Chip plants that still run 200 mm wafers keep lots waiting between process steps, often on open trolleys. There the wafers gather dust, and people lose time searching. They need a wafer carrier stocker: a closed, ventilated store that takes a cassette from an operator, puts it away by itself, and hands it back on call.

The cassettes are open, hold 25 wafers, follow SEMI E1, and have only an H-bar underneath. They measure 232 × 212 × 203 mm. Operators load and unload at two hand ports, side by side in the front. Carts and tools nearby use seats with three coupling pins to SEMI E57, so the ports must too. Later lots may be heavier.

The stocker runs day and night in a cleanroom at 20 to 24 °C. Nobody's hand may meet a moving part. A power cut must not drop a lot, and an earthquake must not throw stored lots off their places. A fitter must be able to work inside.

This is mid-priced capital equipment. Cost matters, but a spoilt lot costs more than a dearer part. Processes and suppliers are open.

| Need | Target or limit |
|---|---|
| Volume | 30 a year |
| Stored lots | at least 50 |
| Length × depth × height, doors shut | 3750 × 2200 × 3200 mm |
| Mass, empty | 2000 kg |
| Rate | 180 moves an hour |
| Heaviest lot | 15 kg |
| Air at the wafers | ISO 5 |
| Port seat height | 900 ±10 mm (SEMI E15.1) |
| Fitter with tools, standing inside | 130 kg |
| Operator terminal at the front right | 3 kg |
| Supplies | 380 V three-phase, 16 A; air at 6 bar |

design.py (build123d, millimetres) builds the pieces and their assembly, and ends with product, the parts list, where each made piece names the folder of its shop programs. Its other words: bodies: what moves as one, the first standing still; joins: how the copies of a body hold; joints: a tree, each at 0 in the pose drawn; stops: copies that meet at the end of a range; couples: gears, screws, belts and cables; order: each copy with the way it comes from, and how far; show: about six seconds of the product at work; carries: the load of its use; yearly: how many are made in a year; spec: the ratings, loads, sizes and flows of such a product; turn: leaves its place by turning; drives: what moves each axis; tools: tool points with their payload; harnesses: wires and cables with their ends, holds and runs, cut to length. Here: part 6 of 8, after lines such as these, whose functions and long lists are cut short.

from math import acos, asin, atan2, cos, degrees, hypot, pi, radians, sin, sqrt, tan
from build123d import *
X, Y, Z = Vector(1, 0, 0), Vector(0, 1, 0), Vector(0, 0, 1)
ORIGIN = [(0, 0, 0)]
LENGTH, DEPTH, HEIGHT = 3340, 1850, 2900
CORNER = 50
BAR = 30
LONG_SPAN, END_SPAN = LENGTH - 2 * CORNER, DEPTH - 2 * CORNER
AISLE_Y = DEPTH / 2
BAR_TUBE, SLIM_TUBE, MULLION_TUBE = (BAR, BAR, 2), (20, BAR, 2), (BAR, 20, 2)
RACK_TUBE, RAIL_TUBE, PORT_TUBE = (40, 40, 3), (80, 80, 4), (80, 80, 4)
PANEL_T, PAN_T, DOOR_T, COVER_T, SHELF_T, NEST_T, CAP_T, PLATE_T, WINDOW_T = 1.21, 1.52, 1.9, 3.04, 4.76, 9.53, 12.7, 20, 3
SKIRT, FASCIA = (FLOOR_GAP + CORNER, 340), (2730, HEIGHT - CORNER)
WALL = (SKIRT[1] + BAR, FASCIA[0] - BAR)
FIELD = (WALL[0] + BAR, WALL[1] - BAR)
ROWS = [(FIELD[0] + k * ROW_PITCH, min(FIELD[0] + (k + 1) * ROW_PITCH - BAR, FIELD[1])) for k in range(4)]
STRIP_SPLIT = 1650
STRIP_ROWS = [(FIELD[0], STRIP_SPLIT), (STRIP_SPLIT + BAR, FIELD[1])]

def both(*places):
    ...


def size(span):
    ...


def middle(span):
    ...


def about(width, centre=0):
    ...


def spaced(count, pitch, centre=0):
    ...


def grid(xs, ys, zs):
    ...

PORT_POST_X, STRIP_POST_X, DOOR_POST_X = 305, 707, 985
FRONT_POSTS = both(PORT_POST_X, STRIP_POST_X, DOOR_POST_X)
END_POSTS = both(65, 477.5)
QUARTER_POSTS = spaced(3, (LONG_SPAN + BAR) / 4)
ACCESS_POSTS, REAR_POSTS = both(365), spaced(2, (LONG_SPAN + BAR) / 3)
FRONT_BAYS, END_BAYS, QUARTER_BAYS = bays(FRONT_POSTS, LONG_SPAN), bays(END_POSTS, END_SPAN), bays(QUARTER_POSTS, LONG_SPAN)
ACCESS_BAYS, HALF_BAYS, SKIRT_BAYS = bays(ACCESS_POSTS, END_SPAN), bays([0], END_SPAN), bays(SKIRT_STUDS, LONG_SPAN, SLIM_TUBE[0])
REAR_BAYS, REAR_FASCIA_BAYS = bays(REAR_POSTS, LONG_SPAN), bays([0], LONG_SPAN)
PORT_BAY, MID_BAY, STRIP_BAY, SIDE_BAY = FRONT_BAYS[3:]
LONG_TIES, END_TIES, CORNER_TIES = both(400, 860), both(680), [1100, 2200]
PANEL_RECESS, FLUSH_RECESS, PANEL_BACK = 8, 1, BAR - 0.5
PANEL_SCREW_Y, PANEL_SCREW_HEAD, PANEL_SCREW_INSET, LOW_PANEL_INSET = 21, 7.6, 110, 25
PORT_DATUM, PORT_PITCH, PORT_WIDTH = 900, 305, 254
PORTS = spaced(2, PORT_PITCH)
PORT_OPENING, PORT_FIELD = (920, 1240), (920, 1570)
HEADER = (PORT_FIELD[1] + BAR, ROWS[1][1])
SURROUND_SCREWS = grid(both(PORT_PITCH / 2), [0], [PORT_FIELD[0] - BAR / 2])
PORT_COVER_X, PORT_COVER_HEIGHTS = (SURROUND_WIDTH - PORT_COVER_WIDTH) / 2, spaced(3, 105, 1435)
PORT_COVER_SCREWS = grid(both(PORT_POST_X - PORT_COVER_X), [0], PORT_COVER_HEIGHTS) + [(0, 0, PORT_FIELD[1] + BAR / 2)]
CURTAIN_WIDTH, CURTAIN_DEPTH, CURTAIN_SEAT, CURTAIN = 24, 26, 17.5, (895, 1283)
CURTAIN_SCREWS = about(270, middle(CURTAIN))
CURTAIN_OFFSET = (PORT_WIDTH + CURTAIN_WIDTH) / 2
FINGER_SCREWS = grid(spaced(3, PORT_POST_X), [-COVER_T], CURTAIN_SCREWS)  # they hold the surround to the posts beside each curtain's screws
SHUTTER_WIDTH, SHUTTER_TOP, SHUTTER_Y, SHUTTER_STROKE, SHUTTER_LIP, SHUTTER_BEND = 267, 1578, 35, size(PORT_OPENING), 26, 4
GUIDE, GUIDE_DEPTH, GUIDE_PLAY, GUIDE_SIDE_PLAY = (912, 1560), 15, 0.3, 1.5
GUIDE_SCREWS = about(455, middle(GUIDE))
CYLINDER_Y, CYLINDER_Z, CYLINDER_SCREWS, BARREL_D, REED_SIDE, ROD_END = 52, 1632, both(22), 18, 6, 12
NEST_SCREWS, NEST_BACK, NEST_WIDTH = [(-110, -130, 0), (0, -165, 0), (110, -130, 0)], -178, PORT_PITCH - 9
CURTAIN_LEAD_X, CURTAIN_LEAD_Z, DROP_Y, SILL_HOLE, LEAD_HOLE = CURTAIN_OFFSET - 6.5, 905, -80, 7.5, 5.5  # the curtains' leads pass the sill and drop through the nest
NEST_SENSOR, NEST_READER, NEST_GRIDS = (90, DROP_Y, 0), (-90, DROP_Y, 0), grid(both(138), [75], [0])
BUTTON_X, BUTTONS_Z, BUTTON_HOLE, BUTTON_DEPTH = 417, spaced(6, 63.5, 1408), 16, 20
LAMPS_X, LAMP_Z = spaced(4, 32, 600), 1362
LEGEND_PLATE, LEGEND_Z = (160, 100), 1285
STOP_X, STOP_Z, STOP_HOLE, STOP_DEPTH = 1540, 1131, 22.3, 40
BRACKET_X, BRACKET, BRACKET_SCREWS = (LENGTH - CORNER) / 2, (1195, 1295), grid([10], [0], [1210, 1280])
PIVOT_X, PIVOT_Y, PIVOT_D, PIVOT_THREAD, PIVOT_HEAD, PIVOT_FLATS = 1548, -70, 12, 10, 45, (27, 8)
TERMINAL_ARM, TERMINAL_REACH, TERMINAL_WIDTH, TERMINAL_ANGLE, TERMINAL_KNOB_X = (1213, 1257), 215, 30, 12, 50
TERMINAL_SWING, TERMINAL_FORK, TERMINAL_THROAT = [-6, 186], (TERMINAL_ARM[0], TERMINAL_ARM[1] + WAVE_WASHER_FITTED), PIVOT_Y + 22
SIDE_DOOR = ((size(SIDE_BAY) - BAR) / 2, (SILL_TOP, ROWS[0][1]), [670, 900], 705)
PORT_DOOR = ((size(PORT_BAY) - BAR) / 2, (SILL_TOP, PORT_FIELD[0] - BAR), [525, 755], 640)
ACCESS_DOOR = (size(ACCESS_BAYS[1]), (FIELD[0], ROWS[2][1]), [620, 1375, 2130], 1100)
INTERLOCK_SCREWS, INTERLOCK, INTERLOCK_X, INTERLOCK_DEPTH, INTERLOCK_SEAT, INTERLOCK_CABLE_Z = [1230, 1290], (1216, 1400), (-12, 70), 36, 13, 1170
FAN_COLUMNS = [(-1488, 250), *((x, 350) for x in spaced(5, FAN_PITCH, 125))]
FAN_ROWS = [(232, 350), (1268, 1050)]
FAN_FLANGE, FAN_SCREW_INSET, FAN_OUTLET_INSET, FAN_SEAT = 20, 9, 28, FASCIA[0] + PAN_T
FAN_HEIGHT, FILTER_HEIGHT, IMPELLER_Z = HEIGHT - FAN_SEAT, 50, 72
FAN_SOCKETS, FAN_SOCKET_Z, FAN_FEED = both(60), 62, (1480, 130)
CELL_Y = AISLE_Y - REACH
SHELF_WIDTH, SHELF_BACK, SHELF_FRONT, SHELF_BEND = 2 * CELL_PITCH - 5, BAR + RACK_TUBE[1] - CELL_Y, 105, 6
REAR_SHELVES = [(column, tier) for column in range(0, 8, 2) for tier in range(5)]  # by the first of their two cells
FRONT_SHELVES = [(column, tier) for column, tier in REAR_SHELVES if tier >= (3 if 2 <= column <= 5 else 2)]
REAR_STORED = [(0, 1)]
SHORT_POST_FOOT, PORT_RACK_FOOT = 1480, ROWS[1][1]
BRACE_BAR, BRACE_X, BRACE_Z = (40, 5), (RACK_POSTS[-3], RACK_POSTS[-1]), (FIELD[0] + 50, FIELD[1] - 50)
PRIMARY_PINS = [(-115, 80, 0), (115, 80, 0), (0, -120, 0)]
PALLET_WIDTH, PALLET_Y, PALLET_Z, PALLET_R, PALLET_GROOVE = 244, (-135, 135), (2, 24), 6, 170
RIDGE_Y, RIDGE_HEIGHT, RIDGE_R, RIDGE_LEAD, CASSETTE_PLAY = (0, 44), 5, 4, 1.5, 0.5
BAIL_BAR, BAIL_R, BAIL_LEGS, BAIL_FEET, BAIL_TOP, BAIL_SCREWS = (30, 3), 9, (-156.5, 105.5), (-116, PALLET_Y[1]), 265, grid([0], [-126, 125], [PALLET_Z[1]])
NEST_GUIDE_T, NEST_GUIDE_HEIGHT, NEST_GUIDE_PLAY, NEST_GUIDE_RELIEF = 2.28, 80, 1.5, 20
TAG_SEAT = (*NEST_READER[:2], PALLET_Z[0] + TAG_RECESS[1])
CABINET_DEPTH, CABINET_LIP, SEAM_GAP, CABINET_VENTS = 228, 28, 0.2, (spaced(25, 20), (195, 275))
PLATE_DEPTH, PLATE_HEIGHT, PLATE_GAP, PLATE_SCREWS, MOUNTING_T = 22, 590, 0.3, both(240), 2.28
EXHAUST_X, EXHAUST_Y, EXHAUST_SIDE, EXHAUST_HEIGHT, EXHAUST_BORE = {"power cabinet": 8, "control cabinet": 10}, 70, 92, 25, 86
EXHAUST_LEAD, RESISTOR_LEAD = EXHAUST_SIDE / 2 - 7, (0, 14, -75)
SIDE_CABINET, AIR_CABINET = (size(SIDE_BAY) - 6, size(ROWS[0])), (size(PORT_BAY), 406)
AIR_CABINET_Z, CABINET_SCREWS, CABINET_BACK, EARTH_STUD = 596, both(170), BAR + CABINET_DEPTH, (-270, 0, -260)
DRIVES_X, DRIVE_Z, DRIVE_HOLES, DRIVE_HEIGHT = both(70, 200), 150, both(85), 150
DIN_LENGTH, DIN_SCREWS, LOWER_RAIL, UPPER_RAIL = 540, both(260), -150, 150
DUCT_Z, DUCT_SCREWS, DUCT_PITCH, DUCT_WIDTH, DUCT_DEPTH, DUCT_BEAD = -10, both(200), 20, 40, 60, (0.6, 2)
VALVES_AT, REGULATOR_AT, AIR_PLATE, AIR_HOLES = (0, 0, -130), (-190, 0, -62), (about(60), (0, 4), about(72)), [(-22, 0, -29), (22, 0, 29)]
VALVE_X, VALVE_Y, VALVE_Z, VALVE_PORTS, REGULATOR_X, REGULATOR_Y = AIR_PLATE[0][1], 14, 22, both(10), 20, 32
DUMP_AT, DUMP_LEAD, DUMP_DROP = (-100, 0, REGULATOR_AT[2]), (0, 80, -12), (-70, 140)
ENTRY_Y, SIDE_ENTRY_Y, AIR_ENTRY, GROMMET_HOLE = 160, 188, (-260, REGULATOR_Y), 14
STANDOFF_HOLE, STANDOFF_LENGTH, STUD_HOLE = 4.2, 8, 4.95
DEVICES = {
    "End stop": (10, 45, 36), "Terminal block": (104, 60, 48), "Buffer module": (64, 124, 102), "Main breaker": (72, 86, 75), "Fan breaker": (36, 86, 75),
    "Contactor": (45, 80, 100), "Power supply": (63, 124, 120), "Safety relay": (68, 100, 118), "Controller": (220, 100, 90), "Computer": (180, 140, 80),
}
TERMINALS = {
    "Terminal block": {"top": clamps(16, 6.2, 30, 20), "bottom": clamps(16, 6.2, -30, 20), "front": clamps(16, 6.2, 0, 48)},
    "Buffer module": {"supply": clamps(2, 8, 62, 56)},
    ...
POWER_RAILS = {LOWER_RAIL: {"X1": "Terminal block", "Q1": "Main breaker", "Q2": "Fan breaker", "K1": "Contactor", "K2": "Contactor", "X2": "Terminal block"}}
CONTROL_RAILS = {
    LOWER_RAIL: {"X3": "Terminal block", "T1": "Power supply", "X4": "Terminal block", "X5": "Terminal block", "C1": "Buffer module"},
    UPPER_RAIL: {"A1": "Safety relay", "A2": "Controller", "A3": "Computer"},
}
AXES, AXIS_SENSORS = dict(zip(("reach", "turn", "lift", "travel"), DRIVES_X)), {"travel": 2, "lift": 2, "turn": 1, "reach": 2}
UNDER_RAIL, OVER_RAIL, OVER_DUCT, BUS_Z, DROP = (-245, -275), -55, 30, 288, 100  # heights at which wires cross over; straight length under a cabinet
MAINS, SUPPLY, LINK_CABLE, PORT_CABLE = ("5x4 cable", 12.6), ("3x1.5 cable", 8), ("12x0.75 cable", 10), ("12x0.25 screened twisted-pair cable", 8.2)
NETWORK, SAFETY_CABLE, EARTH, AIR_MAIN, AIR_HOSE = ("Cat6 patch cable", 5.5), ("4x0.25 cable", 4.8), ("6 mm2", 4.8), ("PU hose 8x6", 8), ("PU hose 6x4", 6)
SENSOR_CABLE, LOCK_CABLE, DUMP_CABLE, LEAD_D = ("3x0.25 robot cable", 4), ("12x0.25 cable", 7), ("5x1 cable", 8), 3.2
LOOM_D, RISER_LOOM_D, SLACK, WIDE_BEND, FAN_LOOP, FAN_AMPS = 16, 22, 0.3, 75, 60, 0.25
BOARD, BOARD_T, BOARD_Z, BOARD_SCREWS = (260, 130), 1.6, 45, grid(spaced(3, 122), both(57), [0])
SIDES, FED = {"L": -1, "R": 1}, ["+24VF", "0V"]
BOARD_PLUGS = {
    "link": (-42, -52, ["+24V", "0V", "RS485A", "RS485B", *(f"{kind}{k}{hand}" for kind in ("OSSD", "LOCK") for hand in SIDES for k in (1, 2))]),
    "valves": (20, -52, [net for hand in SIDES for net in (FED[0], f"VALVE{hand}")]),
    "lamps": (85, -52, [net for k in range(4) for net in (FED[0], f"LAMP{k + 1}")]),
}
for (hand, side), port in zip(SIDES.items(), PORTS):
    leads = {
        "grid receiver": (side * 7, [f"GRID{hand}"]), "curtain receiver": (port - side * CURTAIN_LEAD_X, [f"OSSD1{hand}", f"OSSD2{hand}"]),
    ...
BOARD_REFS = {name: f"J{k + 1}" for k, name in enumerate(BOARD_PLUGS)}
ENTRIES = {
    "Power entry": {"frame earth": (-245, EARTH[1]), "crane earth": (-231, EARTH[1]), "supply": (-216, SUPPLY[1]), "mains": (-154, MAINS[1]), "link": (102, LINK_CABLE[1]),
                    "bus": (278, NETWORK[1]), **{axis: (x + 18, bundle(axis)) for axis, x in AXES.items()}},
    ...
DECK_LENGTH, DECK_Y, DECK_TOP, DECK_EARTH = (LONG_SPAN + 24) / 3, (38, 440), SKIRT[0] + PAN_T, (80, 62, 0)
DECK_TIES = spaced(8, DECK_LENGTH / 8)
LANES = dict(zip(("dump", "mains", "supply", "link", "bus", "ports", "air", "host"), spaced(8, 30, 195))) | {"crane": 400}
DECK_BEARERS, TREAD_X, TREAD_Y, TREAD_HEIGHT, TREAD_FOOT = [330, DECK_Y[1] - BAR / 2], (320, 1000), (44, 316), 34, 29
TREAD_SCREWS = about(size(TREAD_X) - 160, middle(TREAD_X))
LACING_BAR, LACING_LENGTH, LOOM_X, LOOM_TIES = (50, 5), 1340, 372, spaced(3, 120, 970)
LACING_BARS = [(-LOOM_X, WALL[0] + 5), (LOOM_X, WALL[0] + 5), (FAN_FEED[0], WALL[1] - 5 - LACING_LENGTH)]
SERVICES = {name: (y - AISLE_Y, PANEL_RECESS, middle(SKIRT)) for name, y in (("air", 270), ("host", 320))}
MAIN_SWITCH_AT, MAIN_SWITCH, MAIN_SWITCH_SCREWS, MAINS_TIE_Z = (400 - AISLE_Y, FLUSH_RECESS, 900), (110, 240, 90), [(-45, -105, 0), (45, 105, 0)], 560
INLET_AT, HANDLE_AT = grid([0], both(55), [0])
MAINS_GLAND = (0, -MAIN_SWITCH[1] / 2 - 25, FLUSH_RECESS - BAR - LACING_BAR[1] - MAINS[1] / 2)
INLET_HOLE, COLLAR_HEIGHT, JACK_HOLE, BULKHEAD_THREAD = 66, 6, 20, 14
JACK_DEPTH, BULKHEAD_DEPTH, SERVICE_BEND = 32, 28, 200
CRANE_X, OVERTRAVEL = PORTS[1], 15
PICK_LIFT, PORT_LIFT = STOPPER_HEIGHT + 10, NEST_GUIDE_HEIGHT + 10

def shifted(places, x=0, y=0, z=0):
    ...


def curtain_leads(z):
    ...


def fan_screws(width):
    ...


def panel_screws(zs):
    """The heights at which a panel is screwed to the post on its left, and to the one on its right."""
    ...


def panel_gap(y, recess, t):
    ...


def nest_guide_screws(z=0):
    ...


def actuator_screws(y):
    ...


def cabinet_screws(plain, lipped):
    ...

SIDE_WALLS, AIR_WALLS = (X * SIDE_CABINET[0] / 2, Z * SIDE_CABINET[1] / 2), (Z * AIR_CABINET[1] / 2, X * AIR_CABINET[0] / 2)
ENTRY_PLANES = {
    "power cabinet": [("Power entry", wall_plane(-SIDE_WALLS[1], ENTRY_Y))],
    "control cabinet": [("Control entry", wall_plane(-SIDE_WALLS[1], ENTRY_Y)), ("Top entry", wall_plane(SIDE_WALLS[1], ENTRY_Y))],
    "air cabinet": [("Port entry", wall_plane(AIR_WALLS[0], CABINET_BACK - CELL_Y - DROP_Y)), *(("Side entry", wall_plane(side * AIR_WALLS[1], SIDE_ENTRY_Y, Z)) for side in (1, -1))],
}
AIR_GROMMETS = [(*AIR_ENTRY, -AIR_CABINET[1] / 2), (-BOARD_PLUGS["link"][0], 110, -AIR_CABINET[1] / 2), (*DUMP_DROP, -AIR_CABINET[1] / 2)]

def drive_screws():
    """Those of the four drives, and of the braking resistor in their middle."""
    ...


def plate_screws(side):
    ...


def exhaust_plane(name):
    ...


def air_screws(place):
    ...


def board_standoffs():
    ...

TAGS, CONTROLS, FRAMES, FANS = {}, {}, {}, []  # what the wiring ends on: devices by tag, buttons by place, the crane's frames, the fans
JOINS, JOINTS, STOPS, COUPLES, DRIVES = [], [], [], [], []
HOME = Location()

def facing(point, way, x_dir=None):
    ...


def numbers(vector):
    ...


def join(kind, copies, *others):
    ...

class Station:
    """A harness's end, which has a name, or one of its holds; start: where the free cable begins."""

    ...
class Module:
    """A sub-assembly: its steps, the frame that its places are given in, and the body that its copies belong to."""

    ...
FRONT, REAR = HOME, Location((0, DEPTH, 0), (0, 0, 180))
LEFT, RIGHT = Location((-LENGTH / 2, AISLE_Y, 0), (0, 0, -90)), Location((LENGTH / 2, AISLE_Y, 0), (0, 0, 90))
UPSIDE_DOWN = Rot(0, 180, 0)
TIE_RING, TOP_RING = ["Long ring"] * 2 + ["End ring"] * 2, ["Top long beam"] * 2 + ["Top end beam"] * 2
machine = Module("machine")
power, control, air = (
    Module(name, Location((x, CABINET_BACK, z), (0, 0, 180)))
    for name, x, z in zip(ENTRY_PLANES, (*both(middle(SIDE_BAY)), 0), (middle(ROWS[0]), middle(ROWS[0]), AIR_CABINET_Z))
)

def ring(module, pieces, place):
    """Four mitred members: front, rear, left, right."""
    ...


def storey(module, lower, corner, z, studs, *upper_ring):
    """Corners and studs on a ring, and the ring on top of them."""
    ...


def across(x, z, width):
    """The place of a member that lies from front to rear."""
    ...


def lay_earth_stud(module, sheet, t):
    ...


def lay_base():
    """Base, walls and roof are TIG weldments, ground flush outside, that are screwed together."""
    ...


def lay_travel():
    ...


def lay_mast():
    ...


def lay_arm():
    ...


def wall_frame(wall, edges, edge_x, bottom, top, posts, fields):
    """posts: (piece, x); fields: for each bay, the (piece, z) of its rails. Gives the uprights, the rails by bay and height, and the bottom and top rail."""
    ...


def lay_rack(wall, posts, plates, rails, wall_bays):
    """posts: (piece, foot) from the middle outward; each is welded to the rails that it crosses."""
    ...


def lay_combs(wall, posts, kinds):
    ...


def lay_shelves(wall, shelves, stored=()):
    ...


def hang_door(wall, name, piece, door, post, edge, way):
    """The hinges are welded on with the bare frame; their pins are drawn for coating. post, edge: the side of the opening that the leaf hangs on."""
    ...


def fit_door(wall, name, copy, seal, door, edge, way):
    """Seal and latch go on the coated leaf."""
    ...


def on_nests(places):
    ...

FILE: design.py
def lay_ports(wall):
    join("snap", wall.screw("Sill grommet", shifted(curtain_leads(CURTAIN_LEAD_Z), y=BAR), Y, 40), "Port sill-1")
    wall.one("Port surround", HOME, -Y)
    wall.screw("Sunk screw M3x8", FINGER_SCREWS, -Y)
    wall.put("Port cover", grid(both(PORT_COVER_X), [0], [0]), -Y)
    covers = [point for x in both(PORT_COVER_X) for point in shifted(PORT_COVER_SCREWS, x)]
    wall.screw("Button screw M4x6", shifted(SURROUND_SCREWS + covers, y=-COVER_T), -Y)
    bars = [Pos(port + side * CURTAIN_OFFSET, -COVER_T, middle(CURTAIN)) * hand for port in PORTS for side, hand in ((-1, HOME), (1, UPSIDE_DOWN))]
    wall.put("Light curtain", bars, -Y)
    wall.screw("Cap screw M3x20", grid([bar.position.X for bar in bars], [-COVER_T - CURTAIN_SEAT], CURTAIN_SCREWS), -Y, 35)

    nests = on_nests(ORIGIN)
    for nest in nests:
        wall.one("Port nest", nest, Y, 60)
    for piece, points, travel in (("Sunk screw M6x16", NEST_SCREWS, 20), ("Coupling pin", PRIMARY_PINS, 10)):
        wall.screw(piece, on_nests(points), Z, travel)
    for piece, (x, y, _) in (("Seating sensor", NEST_SENSOR), ("Tag reader", NEST_READER)):
        wall.screw(piece, shifted(nests, x, y, -NEST_T), -Z, 15)

    shutters, names = Module("shutters"), ("left shutter", "right shutter")
    shutters.one("Middle shutter guide", (0, BAR, middle(GUIDE)))
    for port, name, side, hand in zip(PORTS, names, (-1, 1), (HOME, UPSIDE_DOWN)):
        blade = Module(name, Pos(port, SHUTTER_Y, 0), name)
        sheet = blade.one("Shutter", (0, 0, SHUTTER_TOP))
        join("glue", [blade.one("Shutter edge", (0, 0, PORT_OPENING[1]), -Z, 20)], sheet)
        shutters.take(blade, side * X, 80)
        shutters.one("Outer shutter guide", Pos(side * PORT_POST_X, BAR, middle(GUIDE)) * hand, side * X)
    wall.take(shutters, Y, CELL_Y + SHELF_FRONT)
    wall.screw("Cap screw M4x20", grid([-PORT_POST_X, 0, PORT_POST_X], [BAR + GUIDE_DEPTH], GUIDE_SCREWS), Y, singly=True)
    for piece in ("Left nest guide", "Right nest guide"):
        wall.put(piece, nests)
    wall.screw("Button screw M5x12", on_nests(nest_guide_screws(NEST_GUIDE_T)), Z, NEST_GUIDE_HEIGHT + 20)
    wall.step(wall.copies("Light grid", on_nests(NEST_GRIDS)), Z, 25, then=Y * 100)
    wall.screw("Grid nut", on_nests(shifted(NEST_GRIDS, z=-NEST_T)), -Z, 15)
    for port, name, turn in zip(PORTS, names, (180, 0)):
        drive = Module(f"{name} cylinder", Pos(port, CYLINDER_Y, CYLINDER_Z))
        drive.one("Cylinder bracket", (0, BAR - CYLINDER_Y, 0))
        cylinder = drive.step(drive.copies("Cylinder barrel", [Rot(0, 0, turn)]) + drive.at(body=name).copies("Cylinder rod", [(0, 0, SHUTTER_TOP - CYLINDER_Z)]))
        drive.screw("Cylinder nut", [(0, 0, -COVER_T)], -Z, 70)
        wall.take(drive, Z, 60)
        wall.screw("Button screw M5x8", shifted(grid(CYLINDER_SCREWS, [BAR + COVER_T], [PORT_FIELD[1] + BAR / 2]), port), Y)
        wall.at(body=name).screw("Rod nut", [(port, CYLINDER_Y, SHUTTER_TOP - COVER_T)], -Z, 15)
        drive.joint(name, "slide", "frame", name, (0, 0, 0), -Z, range=[0, SHUTTER_STROKE])
        STOPS.extend({"joint": name, "at": end, "between": cylinder[::-1]} for end in (0, SHUTTER_STROKE))
        # A bore of 16 at 3 bar; with the blade's weight 70 N, or 20 N/cm2 under the soft edge on a wrist
        DRIVES.append({"joint": name, "by": cylinder, "rated": 50, "peak": 60, "speed": 300, "brake": False})


def lay_plate(box, piece):
    plate = Module(piece.lower(), box.place)
    lay_earth_stud(plate.at(facing(EARTH_STUD, Y, X)), plate.one(piece), MOUNTING_T)
    box.take(plate, Y, CABINET_DEPTH + PLATE_DEPTH)
    for side in (-1, 1):
        box.screw("Button screw M5x8", plate_screws(side), side * X)


def lay_exhaust(box):
    seat, name = box.at(Location(exhaust_plane(box.name))), f"{box.name} fan"
    fan = seat.step(seat.copies("Exhaust fan") + seat.at(body=name).copies("Exhaust rotor"), Z, 20)
    join("snap", fan[:1], f"{box.name.capitalize()}-1")
    seat.joint(name, "hinge", "frame", name, (0, 0, 0), Z)
    DRIVES.append({"joint": name, "by": fan, "rated": 0.005, "peak": 0.008, "speed": 18000, "brake": False})


def lay_devices(box, rows):
    """rows: for the height of each mounting rail, its devices by their tags; two end stops clamp them together."""
    rails = box.put("Mounting rail", grid([0], [0], rows), Y, CABINET_DEPTH)
    box.screw("Button screw M4x6", grid(DIN_SCREWS, [1], rows), Y)
    duct = box.one("Wiring duct", (0, 0, DUCT_Z), Y, CABINET_DEPTH)
    box.screw("Button screw M4x6", grid(DUCT_SCREWS, [2], [DUCT_Z]), Y)
    for rail, (z, devices) in zip(rails, rows.items()):
        left = x = DIN_SCREWS[0] + 20
        for tag, piece in devices.items():
            origin = Vector(x + DEVICES[piece][0] / 2, 0, z)
            TAGS[tag] = box, origin, box.one(piece, origin, Y, CABINET_DEPTH)
            join("snap", TAGS[tag][2:], rail)
            x += DEVICES[piece][0]
        for edge, side in ((left, -1), (x, 1)):
            stop = box.copies("End stop", [(edge + side * DEVICES["End stop"][0] / 2, 0, z)])
            join("clamp", box.step(stop, side * X, DIN_LENGTH / 2 - abs(edge) + 2, then=Y * CABINET_DEPTH), rail)
    join("snap", [box.one("Duct cover", (0, 0, DUCT_Z), Y, CABINET_DEPTH)], duct)


def lay_cabinets(wall):
    for box in (power, control, air):
        shell = box.one(box.name.capitalize())
        for strip, plane in ENTRY_PLANES[box.name]:
            join("snap", [box.one(strip, Location(plane), plane.z_dir, 30)], shell)
    join("snap", air.screw("Grommet", AIR_GROMMETS, -Z, 20), shell)
    for box, plate in ((power, "Power plate"), (control, "Control plate")):
        lay_plate(box, plate)
        lay_exhaust(box)
    power.one("Braking resistor", (0, 0, DRIVE_Z), Y, CABINET_DEPTH)
    for axis, x in AXES.items():
        TAGS[axis] = power, Vector(x, 0, DRIVE_Z), power.one("Servo drive", (x, 0, DRIVE_Z), Y, CABINET_DEPTH)
    power.screw("Button screw M4x8", shifted(drive_screws(), y=4), Y)
    lay_devices(power, POWER_RAILS)
    lay_devices(control, CONTROL_RAILS)
    for piece, place in (("Valve manifold", VALVES_AT), ("Filter regulator", REGULATOR_AT), ("Dump valve", DUMP_AT)):
        air.one(piece, place, Y, CABINET_DEPTH)
        air.screw("Button screw M4x8", shifted(air_screws(place), y=4), Y)
    join("press", air.put("Standoff", [facing(place, Y) for place in board_standoffs()], -Y, 20), shell)
    board = air.at(facing((0, STANDOFF_LENGTH - DOOR_T, BOARD_Z), Y, -X))
    board.one("Port board", HOME, Z, CABINET_DEPTH)
    board.screw("Button screw M3x6", shifted(BOARD_SCREWS, z=BOARD_T), Z)
    for box, walls in ((power, SIDE_WALLS), (control, SIDE_WALLS), (air, AIR_WALLS)):
        wall.take(box, Y)
        wall.at(box.place).screw("Button screw M5x8", cabinet_screws(*walls), -Y)


def lay_front_wall():
    wall = Module("front wall")
    tops = [row[1] for row in ROWS[:3]]
    side = [("Door head rail", tops[0]), *(("Side rail", z) for z in tops[1:])]
    half = [side, [("Strip rail", STRIP_SPLIT)], [("Mid rail", z) for z in tops]]
    centre = [("Port sill", PORT_DOOR[1][1]), ("Port head rail", PORT_FIELD[1]), *(("Centre rail", z) for z in tops[1:])]
    posts = [("Port post" if abs(x) == PORT_POST_X else "Wall post", x) for x in FRONT_POSTS]
    edges = ("Left corner post", "Front right corner post")
    uprights, rails, plates = wall_frame(wall, edges, (LENGTH - CORNER) / 2, "Front bottom rail", "Long wall rail", posts, zip(FRONT_BAYS, [*half, centre, *half[::-1]]))
    pairs = [(0, "power", "side", SIDE_DOOR), (3, "air", "port", PORT_DOOR), (6, "control", "side", SIDE_DOOR)]
    for k, _, kind, door in pairs:
        bay = wall.at(Pos(middle(FRONT_BAYS[k]), 0, 0))
        sill = bay.one(f"{kind.capitalize()} door sill", (0, 0, FIELD[0]), Y)
        mullion = bay.one(f"{kind.capitalize()} door mullion", HOME, Y)
        join("weld", [mullion], sill, rails[k, door[1][1]], bay.one("Keeper plate", (0, 0, door[3]), -Y))
        join("weld", [sill], *uprights[k:k + 2])
        for rebate, post in zip(bay.put(f"{kind.capitalize()} door rebate", grid(about(door[0] + BAR), [0], [0]), Y), uprights[k:]):
            join("weld", [rebate], post, mullion, sill, rails[k, door[1][1]])
    mullion = wall.one("Port mullion", HOME, Y)
    join("weld", [mullion], *(rails[3, z] for _, z in centre[:2]))
    for lintel, post in zip(wall.put("Port lintel", grid(PORTS, [0], [PORT_OPENING[1]]), Y), uprights[3:5]):
        join("weld", [lintel], post, mullion)
    join("weld", wall.put("Port threshold", grid(PORTS, [BAR], [PORT_OPENING[0]]), Y), rails[3, PORT_DOOR[1][1]])
    join("weld", [wall.one("Port beam", (0, BAR, PORT_DATUM - NEST_T - PORT_TUBE[0]), Y)], *uprights[3:5])
    posts = [("Port rack post", PORT_RACK_FOOT)] * 2 + [("Short rack post", SHORT_POST_FOOT), ("Rack post", WALL[0]), ("Short rack post", SHORT_POST_FOOT)]
    lay_combs(wall, lay_rack(wall, posts, plates, rails, FRONT_BAYS), ("Front", "Port", "Port", "Front"))
    for k, (x, foot), plate in zip((2, 4, 6), LACING_BARS, (plates[0], *plates)):
        join("weld", [wall.one("Lacing bar", (x, BAR, foot), Y)], plate, *(rails[k, z] for z in tops if foot < z < foot + LACING_LENGTH))
    leaves = []
    for k, name, kind, door in pairs:
        for hand, post, edge, way in zip(("left", "right"), uprights[k:], FRONT_BAYS[k], (1, -1)):
            copy = hang_door(wall, f"{hand} {name} door", f"{hand.capitalize()} {kind} door", door, post, edge, way)
            leaves.append((f"{hand} {name} door", copy, f"{kind.capitalize()} door seal", door, edge, way))
    # All welds are done: the frame is drilled in its jigs and coated, and then fitted out
    lay_ports(wall)
    lay_shelves(wall, FRONT_SHELVES)
    for leaf in leaves:
        fit_door(wall, *leaf)
    lay_cabinets(wall)
    return wall


def lay_rear_wall():
    wall, edges = Module("rear wall", REAR), ("Left corner post", "Right corner post")
    _, rails, plates = wall_frame(wall, edges, (LENGTH - CORNER) / 2, "Long wall rail", "Long wall rail", [("Wall post", x) for x in REAR_POSTS], [])
    posts = lay_rack(wall, [("Rack post", WALL[0])] * 5, plates, rails, REAR_BAYS)
    for side, crossed in ((-1, posts[:3]), (1, posts[-3:])):
        place = Location((side * middle(BRACE_X), BAR, middle(BRACE_Z)), (0, side * degrees(atan2(size(BRACE_X), size(BRACE_Z))), 0))
        join("weld", [wall.one("Rack brace", place, -Y)], *crossed)
    lay_combs(wall, posts, ["Rear"] * 4)
    lay_shelves(wall, REAR_SHELVES, REAR_STORED)
    return wall


def end_wall(wall, posts, fields):
    return wall_frame(wall, ("Left edge post", "Right edge post"), (END_SPAN + SLIM_TUBE[0]) / 2, "End wall rail", "End wall rail", posts, fields)


def lay_left_wall():
    wall, plain = Module("left wall", LEFT), [("End rail", row[1]) for row in ROWS[:3]]
    end_wall(wall, [("Wall post", x) for x in END_POSTS], zip(END_BAYS, [plain, plain, [("End strip rail", STRIP_SPLIT)], plain, plain]))
    return wall


def lay_right_wall():
    wall, lock, hung = Module("right wall", RIGHT), ACCESS_POSTS[0], ACCESS_BAYS[1][1]
    uprights, rails, plates = end_wall(wall, zip(("Access lock post", "Wall post"), ACCESS_POSTS), zip(ACCESS_BAYS, [[], [("Access head rail", ACCESS_DOOR[1][1])]]))
    rebate = wall.one("Access door rebate", HOME, Y)
    join("weld", [rebate], *uprights[1:3], *rails.values(), plates[0])
    join("weld", wall.put("Short lacing bar", grid([0], [BAR], [INTERLOCK_CABLE_Z, MAINS_TIE_Z]), Y), *uprights[:2])
    copy = hang_door(wall, "access door", "Access door", ACCESS_DOOR, uprights[2], hung, -1)
    fit_door(wall, "access door", copy, "Access door seal", ACCESS_DOOR, hung, -1)
    leaf = wall.at(Pos(lock, 0, 0), "access door")
    leaf.one("Interlock actuator", HOME, X, 40)
    leaf.screw("Button screw M4x8", actuator_screws(0), -Y)
    seat = wall.at(Pos(lock, BAR, 0))
    seat.one("Door interlock", HOME, Y)
    seat.screw("Cap screw M4x20", grid([0], [INTERLOCK_SEAT], INTERLOCK_SCREWS), Y, 50)
    return wall


def tie_screws(z, way):
    for wall, ties in ((FRONT, LONG_TIES), (REAR, LONG_TIES), (LEFT, END_TIES), (RIGHT, END_TIES)):
        machine.at(wall).screw("Cap screw M6x10", grid(ties, [BAR / 2], [z]), way, 45)


def lay_walls():
    for wall in (lay_rear_wall(), lay_front_wall(), lay_left_wall(), lay_right_wall()):
        machine.at(wall.place).take(wall, -Y, 200)
    tie_screws(WALL[0] + BAR_TUBE[2], Z)
    for wall in (LEFT, RIGHT):
        for side in (-1, 1):
            machine.at(wall).screw("Cap screw M6x10", grid([side * (DEPTH / 2 - BAR - SLIM_TUBE[2])], [BAR / 2], CORNER_TIES), -side * X, 35)


def lay_roof():
    roof = Module("roof frame")
    lower = ring(roof, TIE_RING, Pos(0, 0, FASCIA[0]) * UPSIDE_DOWN)
    beams = [across(centre + x, WALL[1], BAR) for centre, width in FAN_COLUMNS for x, _, _ in fan_screws(width)]
    join("weld", roof.put("Roof beam", beams), *lower[:2])
    studs = [("Roof stud", xs, 0) for xs in (QUARTER_POSTS, [0], [0], [0])]
    storey(roof, lower, "Roof corner", FASCIA[0], studs, TOP_RING, Pos(0, 0, FASCIA[1]))
    machine.take(roof)
    tie_screws(WALL[1] - BAR_TUBE[2], -Z)


def lay_fans():
    for piece, columns in (("Left ceiling pan", FAN_COLUMNS[:1]), ("Ceiling pan", FAN_COLUMNS[1:-1]), ("Right ceiling pan", FAN_COLUMNS[-1:])):
        machine.put(piece, [(x, 0, FASCIA[0]) for x, _ in columns], Z, 200)
    join("snap", machine.screw("Grommet", [(*FAN_FEED, FAN_SEAT)], Z, 200), "Right ceiling pan-1")
    units, screws = [], []
    for x, width in FAN_COLUMNS:
        for (y, length), row in zip(FAN_ROWS, ("front", "rear")):
            kind, name = f"{'Narrow' if x == FAN_COLUMNS[0][0] else 'Wide'} {row}", f"fan {len(screws) // 2 + 1}"
            unit = machine.at(Pos(x, y, FAN_SEAT))
            fan = unit.copies(f"{kind} fan casing") + unit.at(body=name).copies(f"{kind} impeller", [(0, 0, IMPELLER_Z)])
            units += fan + unit.copies(f"{kind} fan lid", [(0, 0, FAN_HEIGHT)])
            screws += shifted(fan_screws(width), x, y, FAN_SEAT + 2)
            FANS.append((unit, fan[0], length))
            unit.joint(name, "hinge", "frame", name, (0, 0, IMPELLER_Z), Z)
            DRIVES.append({"joint": name, "by": fan, "rated": 0.2, "peak": 0.3, "speed": 10800, "brake": False})
    machine.step(units, Z, 200)
    for (y, length), way in zip(FAN_ROWS, (Y, -Y)):
        machine.screw("Button screw M5x8", [point for point in screws if point[1] == y], Z, then=way * (length / 2 + 20))


def lay_panels(wall, inward, fields):
    """fields: (piece, bay, heights). The trays go in from outside and are screwed to the posts from inside."""
    module = machine.at(wall)
    module.step([module.copies(piece, [(middle(xs), 0, middle(zs))])[0] for piece, xs, zs in fields], -Y, 40)
    for piece, xs, zs in fields:
        t = WINDOW_T if "window" in piece.lower() else COVER_T if zs == FIELD else PANEL_T
        recess = FLUSH_RECESS if zs in (FIELD, FASCIA) or (zs == SKIRT and wall is FRONT) else PANEL_RECESS
        seat = panel_gap(PANEL_SCREW_Y - PANEL_SCREW_HEAD / 2, recess, t) + t
        for edge, way, heights in zip(xs, (1, -1), panel_screws(zs)):
            travel = {END_SPAN: CABINET_DEPTH + PLATE_DEPTH, LONG_SPAN: 60}.get(2 * abs(edge), 16)
            module.screw("Button screw M4x8", grid([edge + way * seat], [PANEL_SCREW_Y], heights), way * X, travel, singly=True, then=Y * inward)


def column(bay, rows, *pieces):
    return [(piece, bay, row) for piece, row in zip(pieces, rows)]


def lay_skin():
    front = column(PORT_BAY, [HEADER, *ROWS[2:]], "Header panel", "Centre panel", "Centre top panel")
    for (side, strip, mid), first, buttons in ((FRONT_BAYS[:3], "Side panel", "Left button panel"), (FRONT_BAYS[:3:-1], "Stop panel", "Right button panel")):
        front += column(side, ROWS[1:], first, "Side panel", "Side top panel")
        front += column(strip, STRIP_ROWS, "Lower strip panel", "Upper strip panel")
        front += column(mid, ROWS, "Mid panel", buttons, "Mid panel", "Mid top panel")
    front += [("Skirt panel" if bay in SKIRT_BAYS[1:-1] else "Corner skirt panel", bay, SKIRT) for bay in SKIRT_BAYS]
    lay_panels(FRONT, 36, front + [("Fascia panel", bay, FASCIA) for bay in QUARTER_BAYS])
    rear = [field for bay in REAR_BAYS for field in column(bay, [SKIRT, FIELD], "Rear skirt panel", "Rear panel")]
    lay_panels(REAR, 36, rear + [("Rear fascia panel", bay, FASCIA) for bay in REAR_FASCIA_BAYS])
    right = zip(("Main switch panel", "Access head panel", "Access side panel"), ACCESS_BAYS, (FIELD, ROWS[3], FIELD))
    lay_panels(RIGHT, 36, [*right, *zip(("Services panel", "Access skirt panel"), HALF_BAYS, [SKIRT] * 2), *(("End fascia panel", bay, FASCIA) for bay in HALF_BAYS)])


def lay_left_skin():
    left = column(END_BAYS[2], [SKIRT, *STRIP_ROWS], "End skirt strip", "Lower end strip", "Upper end strip")
    for bay in END_BAYS[:2]:
        left += column(bay, [SKIRT, *ROWS], "End skirt panel", *["Window"] * 3, "Top window")
    for bay in END_BAYS[3:]:
        left += column(bay, [SKIRT, *ROWS], "End skirt panel", *["End panel"] * 3, "End top panel")
    lay_panels(LEFT, 100, left + [("End fascia panel", bay, FASCIA) for bay in HALF_BAYS])

def lay_controls():
    for x, panel_copy, dark in ((-BUTTON_X, "Left button panel-1", (3, 4, 5)), (BUTTON_X, "Right button panel-1", (0, 2, 3))):
        for piece, shade in (("Dark button", True), ("Light button", False)):
            heights = [z for k, z in enumerate(BUTTONS_Z) if (k in dark) == shade]
            buttons = machine.screw(piece, grid([x], [PANEL_RECESS], heights), -Y, 40)
            join("snap", buttons, panel_copy)
            CONTROLS.update({(x, z): button for z, button in zip(heights, buttons)})
    join("snap", machine.screw("Status lamp", grid(LAMPS_X, [PANEL_RECESS], [LAMP_Z]), -Y, 40), "Right button panel-1")
    join("glue", [machine.one("Legend plate", (middle(LAMPS_X[1:3]), PANEL_RECESS, LEGEND_Z), -Y)], "Right button panel-1")
    machine.screw("Stop button", [(STOP_X, PANEL_RECESS, STOP_Z)], -Y, 55)
    machine.screw("Stop button nut", [(STOP_X, PANEL_RECESS + PANEL_T, STOP_Z)], Y, 45)
    machine.one("Terminal bracket", (BRACKET_X, 0, 0), -Y)
    machine.screw("Cap screw M6x20", shifted(BRACKET_SCREWS, BRACKET_X, -12), -Y)
    pivot = machine.at(Pos(PIVOT_X, PIVOT_Y, 0))
    arm = pivot.at(Location((0, 0, TERMINAL_ARM[0]), (0, 0, 180 - TERMINAL_ANGLE)), "terminal arm")
    friction = [arm.one("Terminal arm", HOME, Y, 60), pivot.one("Wave washer", (0, 0, TERMINAL_ARM[1]), -Y, 40)]
    arm.screw("Knob", [(TERMINAL_KNOB_X, 0, 0)], -Z, 15)
    pivot.one("Terminal pivot", (0, 0, BRACKET[1]), Z, 110)
    pivot.screw("Knob", [(0, 0, BRACKET[1] + PIVOT_HEAD)], Z, 15)
    pivot.joint("terminal arm", "hinge", "frame", "terminal arm", (0, 0, TERMINAL_ARM[0]), Z, range=TERMINAL_SWING, holds_by=friction[::-1])


def lay_services():
    wall, (bulkhead, host) = machine.at(RIGHT), SERVICES.values()
    seat, spindle = wall.at(facing(MAIN_SWITCH_AT, -Y, X)), shifted([HANDLE_AT], z=COLLAR_HEIGHT)
    switch = seat.step(seat.copies("Main switch") + seat.at(body="main switch").copies("Main switch handle", spindle), -Z, 100)
    seat.screw("Button screw M4x12", MAIN_SWITCH_SCREWS, Z)
    seat.joint("main switch", "hinge", "frame", "main switch", spindle[0], Z, range=[0, 90], holds_by=switch)
    wall.screw("Air bulkhead", [bulkhead], -Y, 40)
    wall.screw("Bulkhead nut", shifted([bulkhead], y=PANEL_T), Y, 60, then=Vector(200, 0, 0))
    join("snap", wall.put("Network socket", [facing(host, -Y, X)], -Y, 45), "Services panel-1")


def lay_treads():
    """When the last cable is tied to the deck, they come in by the open left end, and pass between the cabinets and the crane."""
    for x in both(middle(TREAD_X)):
        path = [150 * Z, 30 * Y, 350 * Z, 260 * Y, (-TREAD_X[1] - x) * X, 170 * Y, -1100 * X]
        machine.steps.append({"put": machine.copies("Tread cover", [(x, 0, DECK_TOP)]), "path": [numbers(move) for move in path]})
    machine.screw("Button screw M5x12", grid(both(*TREAD_SCREWS), DECK_BEARERS[:1], [DECK_TOP + COVER_T]), Z, 50)


def lay_carriers():
    """The cells are taught with them before the enclosure is shut."""
    for k, (seat, pins, away) in enumerate(SEATS, 1):
        lot = Module(f"lot {k}", seat.place, seat.body)
        pallet = lot.one("Pallet")
        lot.screw("Pallet tag", [TAG_SEAT], -Z, 20)
        lot.one("Pallet bail")
        lot.screw("Button screw M5x12", shifted(BAIL_SCREWS, z=BAIL_BAR[1]), Z, then=X * PALLET_WIDTH)
        join("rests", lot.step(lot.copies("Carrier"), Z, RIDGE_HEIGHT + 3, then=X * PALLET_WIDTH), pallet)
        join("rests", [pallet], *pins)
        machine.at(seat.place).take(lot, Z, PICK_LIFT, then=away * 400)


CRANE = Pos(CRANE_X, AISLE_Y, 0)
SEATS = []
lay_base()
lay_travel()
lay_mast()
lay_arm()
lay_walls()
lay_carriers()
lay_roof()
lay_skin()
lay_controls()
lay_services()
lay_treads()
lay_left_skin()
lay_fans()


# ---- Wiring and air lines

HARNESSES, WALLS_UP = [], "@right wall"
# Core colours, the first ten to DIN 47100, and those of sensor leads
COLOURS = ["white", "brown", "green", "yellow", "grey", "pink", "blue", "red", "black", "violet", "orange", "tan"]
LEAD_COLOURS = ["brown", "blue", "black", "white"]
MAINS_COLOURS = {"L1": "brown", "L2": "black", "L3": "grey", "N": "blue", "PE": "green-yellow", "U": "brown", "V": "black", "W": "grey"}
PHASES, FAN_NETS = ["L1", "L2", "L3"], ["L3", "N", "PE"]
SAFE_NETS = ["+24V", "0V", "STO1", "STO2", *(f"{tag}{pin}" for tag in ("K1", "K2") for pin in ("A1", "A2", "M21", "M22"))]
PORT_NETS = BOARD_PLUGS["link"][2]
TURRET_SENSORS = {"home switch": "reach", "cell sensor": "turn"}  # with the drive that reads each


def cores(nets, amps, pins, far_pins):
    """Net, pin, far pin, colour and load of each; amps: in those that carry power. By default they lie pin to pin."""
    plain, colours = range(1, len(nets) + 1), LEAD_COLOURS if len(nets) <= len(LEAD_COLOURS) else COLOURS
    for net, pin, far_pin, colour in zip(nets, pins or plain, far_pins or plain, colours):
        kind = net.split()[-1]
        load = 0 if kind == "PE" else amps if kind in (*MAINS_COLOURS, *FED, "+24V") else 0.8 if kind.startswith("brake") else min(amps, 0.1)
        yield [net, str(pin), str(far_pin), MAINS_COLOURS.get(kind, colour), load]


def rounded(points, radius):
    """The length of a line through the points with its corners rounded, then points on its bends."""
    legs = [Vector(b) - Vector(a) for a, b in zip(points, points[1:])]
    turns = [radians(a.get_angle(b)) for a, b in zip(legs, legs[1:])]
    cuts, length, bends = [0, *(tan(turn / 2) for turn in turns), 0], sum(leg.length for leg in legs), []
    for k, turn in enumerate(turns):
        if turn > 0.01:
            r = min(radius, *(legs[n].length / (cuts[n] + cuts[n + 1]) for n in (k, k + 1)))
            ahead, side = legs[k].normalized(), legs[k].cross(legs[k + 1]).cross(legs[k]).normalized()
            length -= r * (2 * cuts[k + 1] - turn)
            bends += [numbers(Vector(points[k + 1]) + r * (ahead * (sin(a) - cuts[k + 1]) + side * (1 - cos(a)))) for a in spaced(4, turn / 4, turn / 2)]
        else:
            bends.append(points[k + 1])
    return [round(length + SLACK, 1), *bends]


class Harness:
    """radius: of the bends that the fitter gives its cables, where there is room."""

    def __init__(self, name, after, radius=30):
        self.radius, self.entry = radius, {"name": name, "after": after, "ends": {}, "holds": {}, "runs": [], "wires": [], "cables": []}
        HARNESSES.append(self.entry)

    def key(self, station):
        table = self.entry["ends" if station.name else "holds"]
        key = station.name or next((key for key, hold in table.items() if hold == station.entry), f"hold {len(table) + 1}")
        table[key] = station.entry
        return key

    def free(self, *way, **more):
        """way: ends and holds in turn, and between them free lengths and points."""
        self.entry["runs"].append({"via": [self.key(item) if isinstance(item, Station) else item for item in way], **more})
        self.ends = way[0], way[-1]
        return self

    def run(self, first, *way, **more):
        """For cables and hoses: each free length follows from the corners that it is led round."""
        led, points = [first], [first.to()]
        for item in way:
            if isinstance(item, Station):
                led, points = [*led, *rounded([*points, item.to()], self.radius), item], [item.to()]
            else:
                points.append(item)
        return self.free(*led, **more)

    def dress(self, *way, **more):
        """For single wires, which are bent by hand at the corners."""
        return self.free(*way, dressed=True, **more)

    def wires(self, size, nets, amps, pins=None, far_pins=None, ends=None):
        """ends: by default those of the last run."""
        near, far = (end.name for end in ends or self.ends)
        self.entry["wires"] += [[net, f"{near}.{a}", f"{far}.{b}", f"{size} {colour}", load] for net, a, b, colour, load in cores(nets, amps, pins, far_pins)]

    def cable(self, kind, nets=(), amps=0, pins=None, far_pins=None, ends=None):
        near, far = (end.name for end in ends or self.ends)
        self.entry["cables"].append({"kind": kind[0], "d": kind[1], "from": near, "to": far, **({"cores": list(cores(nets, amps, pins, far_pins))} if nets else {})})


def terminal(tag, group, first=1, last=None, **more):
    """A socket of a device in a cabinet, or the clamps of its row from first to last."""
    box, origin, copy = TAGS[tag]
    kind, count, pitch, place, out = TERMINALS[copy.rpartition("-")[0]][group]
    if kind == "ferrule":
        return box.end(f"{tag} {group} {first}", copy, kind, origin + place + X * pitch * (first + (last or count) - count - 1) / 2, out, pitch=pitch)
    return box.end(f"{tag} {group}", copy, kind, origin + place, out, keyed="by length" if kind == "RJ45" else "coding pins", **more)


def board_plug(name):
    x, y, _ = BOARD_PLUGS[name]
    entry = {"board": "Port board-1", "ref": BOARD_REFS[name], "fitted_in_place": True, "keyed": "by length and sleeve marker"}
    height = STANDOFF_LENGTH - DOOR_T + BOARD_T + {"link": 19.2, "buttons": 17}.get(name.split()[0], 9.8)
    return Station(air, BOARD_REFS[name], (-x, height, BOARD_Z + y), entry)


def earth_ring(module, name, stud, out):
    return module.end(name, f"Earth stud-{stud}", "ring M5", ORIGIN[0], out, Z)


def loop(near, far, **level):
    """Out of both ends the same way, and across at a level."""
    return near, near.to(**level), far.to(**level), far


def ducted(near, far, y):
    """Through the nearest slots of the cabinet's duct, and along it at the depth y."""
    sides = []
    for end in (near, far):
        x, way = DUCT_PITCH * round(end.start.X / DUCT_PITCH), 1 if end.start.Z > DUCT_Z else -1
        sides.append([end, end.to(z=DUCT_Z + way * 58), end.to(x, y, DUCT_Z + way * 28), end.to(x, y, DUCT_Z)])
    return sides[0] + sides[1][::-1]


def through_strip(box, index, name, inside, outside):
    """Straight out of a cabinet through one of its entry strips, from a distance inside to one outside."""
    strip, plane = ENTRY_PLANES[box.name][index]
    copy = f"{strip}-{[other for other, _ in ENTRY_PLANES[box.name][:index + 1]].count(strip)}"
    grip = box.at(Location(plane)).hold((ENTRIES[strip][name][0], 0, 0), Z, by=copy)
    return [grip.to(z=-inside), grip, grip.to(z=outside)]


def leaving(end, name, index=0, outside=DROP):
    """From an end that faces the doors, forward to its strip's depth and out of the cabinet."""
    strip, plane = ENTRY_PLANES[end.module.name][index]
    return [end, end.to(y=plane.origin.Y), *through_strip(end.module, index, name, 50, outside)]


def deck_ties(name, diameter):
    """From left to right."""
    decks = spaced(3, DECK_LENGTH)
    return [machine.hold((deck + x, LANES[name], DECK_TOP + diameter / 2), X, tie=f"Cable deck-{k + 1}") for k, deck in enumerate(decks) for x in DECK_TIES]


def laced(bar, z, diameter):
    return machine.hold((LACING_BARS[bar][0], BAR + LACING_BAR[1] + diameter / 2, z), Z, tie=f"Lacing bar-{bar + 1}")


def wire_power_cabinet():
    mains, axes, duct = Harness("Power cabinet mains", "End stop-2"), list(AXES), {"in": "Wiring duct-1"}
    mains.dress(*loop(terminal("X1", "bottom", 13), terminal("Q1", "in"), z=UNDER_RAIL[0])).wires("4 mm2", [*PHASES, "N"], 13)
    mains.dress(*ducted(terminal("Q1", "out", 1, 3), terminal("K1", "in"), 24)).wires("2.5 mm2", PHASES, 8)
    mains.dress(*loop(terminal("K1", "out"), terminal("K2", "out"), z=UNDER_RAIL[0])).wires("2.5 mm2", PHASES, 8)
    mains.dress(*ducted(terminal("K2", "in"), terminal("X1", "top", 7, 9), 34), **duct).wires("2.5 mm2", PHASES, 8)
    feed, drive = terminal("X1", "front", 7, 9), terminal(axes[0], "mains 0")
    mains.dress(feed, feed.to(y=90), drive.to(y=90, z=OVER_DUCT), drive.to(z=OVER_DUCT), drive).wires("2.5 mm2", PHASES, 8)
    for axis, way, depth in zip(axes, (1, 2, 5, 6), (15, 52, 15, 19)):
        mains.dress(*ducted(terminal("X1", "top", way, way), terminal(axis, "earth"), depth), **duct if AXES[axis] > 0 else {}).wires("2.5 mm2", ["PE"], 0)
    mains.dress(*loop(terminal("Q1", "tap", 3), terminal("Q2", "in"), z=OVER_RAIL)).wires("2.5 mm2", FAN_NETS[:2], 4.5)
    mains.dress(*loop(terminal("Q2", "out"), terminal("X1", "bottom", 3, 4), z=UNDER_RAIL[1]), cover="sleeve").wires("1.5 mm2", FAN_NETS[:2], 4.5)
    resistor = power.end("braking resistor", "Braking resistor-1", "lead", Vector(RESISTOR_LEAD) + DRIVE_Z * Z, -Z, pitch=8)
    chopper, z = terminal("lift", "resistor"), OVER_DUCT + 15
    mains.dress(resistor, resistor.to(z=z), chopper.to(x=0, z=z), chopper.to(z=z), chopper).wires("1.5 mm2 silicone", ["DC+", "chopper"], 1)
    bond_cabinet(mains, terminal("X1", "bottom", 6, 6), 2)

    signals = Harness("Power cabinet signals", "End stop-2")
    signals.dress(*ducted(terminal("X2", "top", 1, 4), terminal(axes[-1], "control 1"), 45)).wires("0.75 mm2", SAFE_NETS[:4], 3.5)
    for tag, first, z in zip(("K1", "K2"), (5, 9), UNDER_RAIL):
        signals.dress(*loop(terminal("X2", "bottom", first, first + 3), terminal(tag, "coil"), z=z)).wires("0.75 mm2", SAFE_NETS[first - 1:first + 3], 0.1)
    wire_exhaust(signals, terminal("X2", "bottom", 1, 2), 1)
    for left, right in zip(axes, axes[1:]):
        mains.dress(*loop(terminal(left, "mains 1"), terminal(right, "mains 0"), z=OVER_DUCT)).wires("2.5 mm2", PHASES, 7)
        signals.dress(*loop(terminal(right, "control 0"), terminal(left, "control 1"), z=OVER_DUCT)).wires("0.75 mm2", SAFE_NETS[:4], 2.5)
        Harness(f"Bus to {left}", "End stop-2").run(*loop(terminal(right, "bus 0"), terminal(left, "bus 1"), z=BUS_Z)).cable(NETWORK)


def bond_cabinet(harness, clamp, stud):
    lug = earth_ring(clamp.module.at(facing(EARTH_STUD, Y, X)), "cabinet earth", stud, X)
    harness.dress(clamp, clamp.to(z=EARTH_STUD[2]), lug.to(x=30, z=EARTH[1] / 2), lug).wires(EARTH[0], ["PE"], 0)


def wire_exhaust(harness, clamp, number):
    """The fan's leads leave it at the corner toward their clamps."""
    box = clamp.module
    side = 1 if clamp.start.X > EXHAUST_X[box.name] else -1
    fan = box.at(Location(exhaust_plane(box.name))).end("exhaust fan", f"Exhaust fan-{number}", "lead", (side * EXHAUST_LEAD, side * EXHAUST_LEAD, -6), -Z, pitch=2)
    harness.dress(clamp, clamp.to(z=UNDER_RAIL[1] - 12), fan.to(z=-28), fan).wires("0.5 mm2", PORT_NETS[:2], 0.13)


def wire_control_cabinet():
    wiring, duct = Harness("Control cabinet wiring", "End stop-6"), {"in": "Wiring duct-2"}
    wiring.dress(*loop(terminal("X3", "bottom", 1, 3), terminal("T1", "in"), z=UNDER_RAIL[1])).wires("1.5 mm2", FAN_NETS, 1.2)
    bond_cabinet(wiring, terminal("X3", "bottom", 6, 6), 3)
    for group, tag, amps in (("drives", "X4", 4.3), ("ports", "X5", 1.8)):
        wiring.dress(*loop(terminal("T1", group), terminal(tag, "bottom", 1, 2), z=UNDER_RAIL[1])).wires("0.75 mm2", PORT_NETS[:2], amps)
    wire_exhaust(wiring, terminal("T1", "fan"), 2)
    wiring.dress(*ducted(terminal("T1", "computer"), terminal("A3", "supply"), 20), **duct).wires("0.75 mm2", PORT_NETS[:2], 1.7)
    wiring.dress(*ducted(terminal("X4", "top", 1, 12), terminal("A1", "drives"), 30)).wires("0.75 mm2", SAFE_NETS, 0.5)
    wiring.dress(*ducted(terminal("X5", "top", 1, 4), terminal("A2", "ports"), 30), cover="twisted").wires("0.5 mm2", PORT_NETS[:4], 0.8)
    wiring.dress(*ducted(terminal("X5", "top", 5, 12), terminal("A1", "ports"), 42), **duct).wires("0.5 mm2", PORT_NETS[4:], 0.01)
    wiring.dress(*loop(terminal("T1", "buffer"), terminal("C1", "supply"), z=OVER_RAIL)).wires("1.5 mm2", PORT_NETS[:2], 0.6)
    Harness("Safety link", "End stop-6").run(*loop(terminal("A2", "safety"), terminal("A1", "bus"), z=BUS_Z)).cable(NETWORK)
    Harness("Computer link", "End stop-6").run(*loop(terminal("A2", "computer"), terminal("A3", "controller"), z=BUS_Z)).cable(NETWORK)


def deck_cable(name, after, kind, left, right, nets=(), amps=0):
    """Joins two ways that end above the deck by a lane on it."""
    xs, z = (left[-1][0], right[-1][0]), DECK_TOP + kind[1] / 2
    ties = [tie for tie in deck_ties(name, kind[1]) if xs[0] + WIDE_BEND < tie.start.X < xs[1] - WIDE_BEND]
    way = [*left, [xs[0], LANES[name], z], *ties[:-1:2], ties[-1], [xs[1], LANES[name], z], *right[::-1]]
    Harness(f"Deck line {name}", after, WIDE_BEND).run(*way).cable(kind, nets, amps)


def wire_cabinet_links():
    for name, kind, left, right, nets, amps in (
        ("supply", SUPPLY, terminal("X1", "front", 3, 5), terminal("X3", "front", 1, 3), FAN_NETS, 4.5),
        ("link", LINK_CABLE, terminal("X2", "front", 1, 12), terminal("X4", "front", 1, 12), SAFE_NETS, 3.8),
    ):
        deck_cable(name, WALLS_UP, kind, leaving(left, name), leaving(right, name), nets, amps)
    drive = terminal("travel", "bus 1", fitted_in_place=True)
    left = [drive, drive.to(z=BUS_Z), *through_strip(power, 0, "bus", SIDE_CABINET[1] / 2 + BUS_Z, DROP)]
    deck_cable("bus", WALLS_UP, NETWORK, left, leaving(terminal("A2", "drives", fitted_in_place=True), "bus"))
    plug, (_, y, z) = board_plug("link"), AIR_GROMMETS[1]
    left = [plug, plug.to(y=y), plug.to(y=y, z=z - DROP)]
    deck_cable("ports", WALLS_UP, PORT_CABLE, left, leaving(terminal("X5", "front", 1, 12), "ports"), PORT_NETS, 1)
    lug = earth_ring(machine.at(Pos(-DECK_LENGTH, 0, DECK_TOP) * Pos(*DECK_EARTH)), "frame earth", 1, -X)
    Harness("Frame earth", WALLS_UP).dress(*leaving(terminal("X1", "front", 1, 1), "frame earth"), lug.to(x=-55, z=EARTH[1] / 2), lug).wires(EARTH[0], ["PE"], 0)


def wire_services():
    wall, after = machine.at(RIGHT), "Network socket-1"

    def inward(name, copy, by, depth, **more):
        end = wall.end(f"{name} inlet", copy, by, Vector(SERVICES[name]) + depth * Y, Y, **more)
        return [end, end.to(y=SERVICE_BEND)]

    switch = wall.at(facing(MAIN_SWITCH_AT, -Y, X)).end("main switch", "Main switch-1", "lead", MAINS_GLAND, -Y)
    tie = wall.hold((MAIN_SWITCH_AT[0], FLUSH_RECESS - MAINS_GLAND[2], MAINS_TIE_Z), Z, tie="Short lacing bar-2")
    inlet = [switch, tie, tie.to(z=MAINS_TIE_Z - 50), tie.to(y=100, z=SKIRT[1] - 30), tie.to(LANES["mains"] - AISLE_Y, 110, SKIRT[1] - 30)]
    deck_cable("mains", after, MAINS, leaving(terminal("X1", "front", 12), "mains"), inlet, ["PE", *PHASES, "N"], 13)
    computer = leaving(terminal("A3", "host", fitted_in_place=True), "host")
    deck_cable("host", after, NETWORK, computer, inward("host", after, "RJ45", JACK_DEPTH))
    regulator, (x, _, z) = air.end("regulator in", "Filter regulator-1", "fitting", Vector(REGULATOR_AT) + (-REGULATOR_X, REGULATOR_Y, 0), -X), AIR_GROMMETS[0]
    left = [regulator, regulator.to(x), regulator.to(x, z=z - DROP)]
    deck_cable("air", after, AIR_MAIN, left, inward("air", "Air bulkhead-1", "fitting", BULKHEAD_DEPTH))


def wire_safety():
    wall = machine.at(RIGHT)
    button = machine.end("stop button", "Stop button-1", "ferrule", (STOP_X, PANEL_RECESS + STOP_DEPTH, STOP_Z), Y, pitch=4)
    way = leaving(terminal("A1", "stop", fitted_in_place=True), "stop", 1, STOP_Z - ROWS[0][1])
    Harness("Stop line", "Stop button nut-1").run(*way, button).cable(SAFETY_CABLE, ["STOP11", "STOP12", "STOP21", "STOP22"], 0.01)
    y = BAR + LACING_BAR[1] + LOCK_CABLE[1] / 2
    switch = wall.end("door interlock", "Door interlock-1", "lead", (ACCESS_POSTS[0], y, INTERLOCK[0]), -Z)
    ties = [wall.hold((x, y, INTERLOCK_CABLE_Z), X, tie="Short lacing bar-1") for x in spaced(4, 114, -600)]
    way = leaving(terminal("A1", "door", fitted_in_place=True), "door", 1, INTERLOCK_CABLE_Z - ROWS[0][1])
    way += [ties[0].to(x=CABINET_BACK - ENTRY_Y - AISLE_Y), *ties, switch.to(z=INTERLOCK_CABLE_Z)]
    nets = [f"{contact}{pin}" for contact in ("DOOR", "AISLE") for pin in (11, 12, 21, 22)] + ["UNLOCK", "0V", "LEAVE13", "LEAVE14"]
    Harness("Door line", WALLS_UP).run(*way, switch).cable(LOCK_CABLE, nets, 0.3)
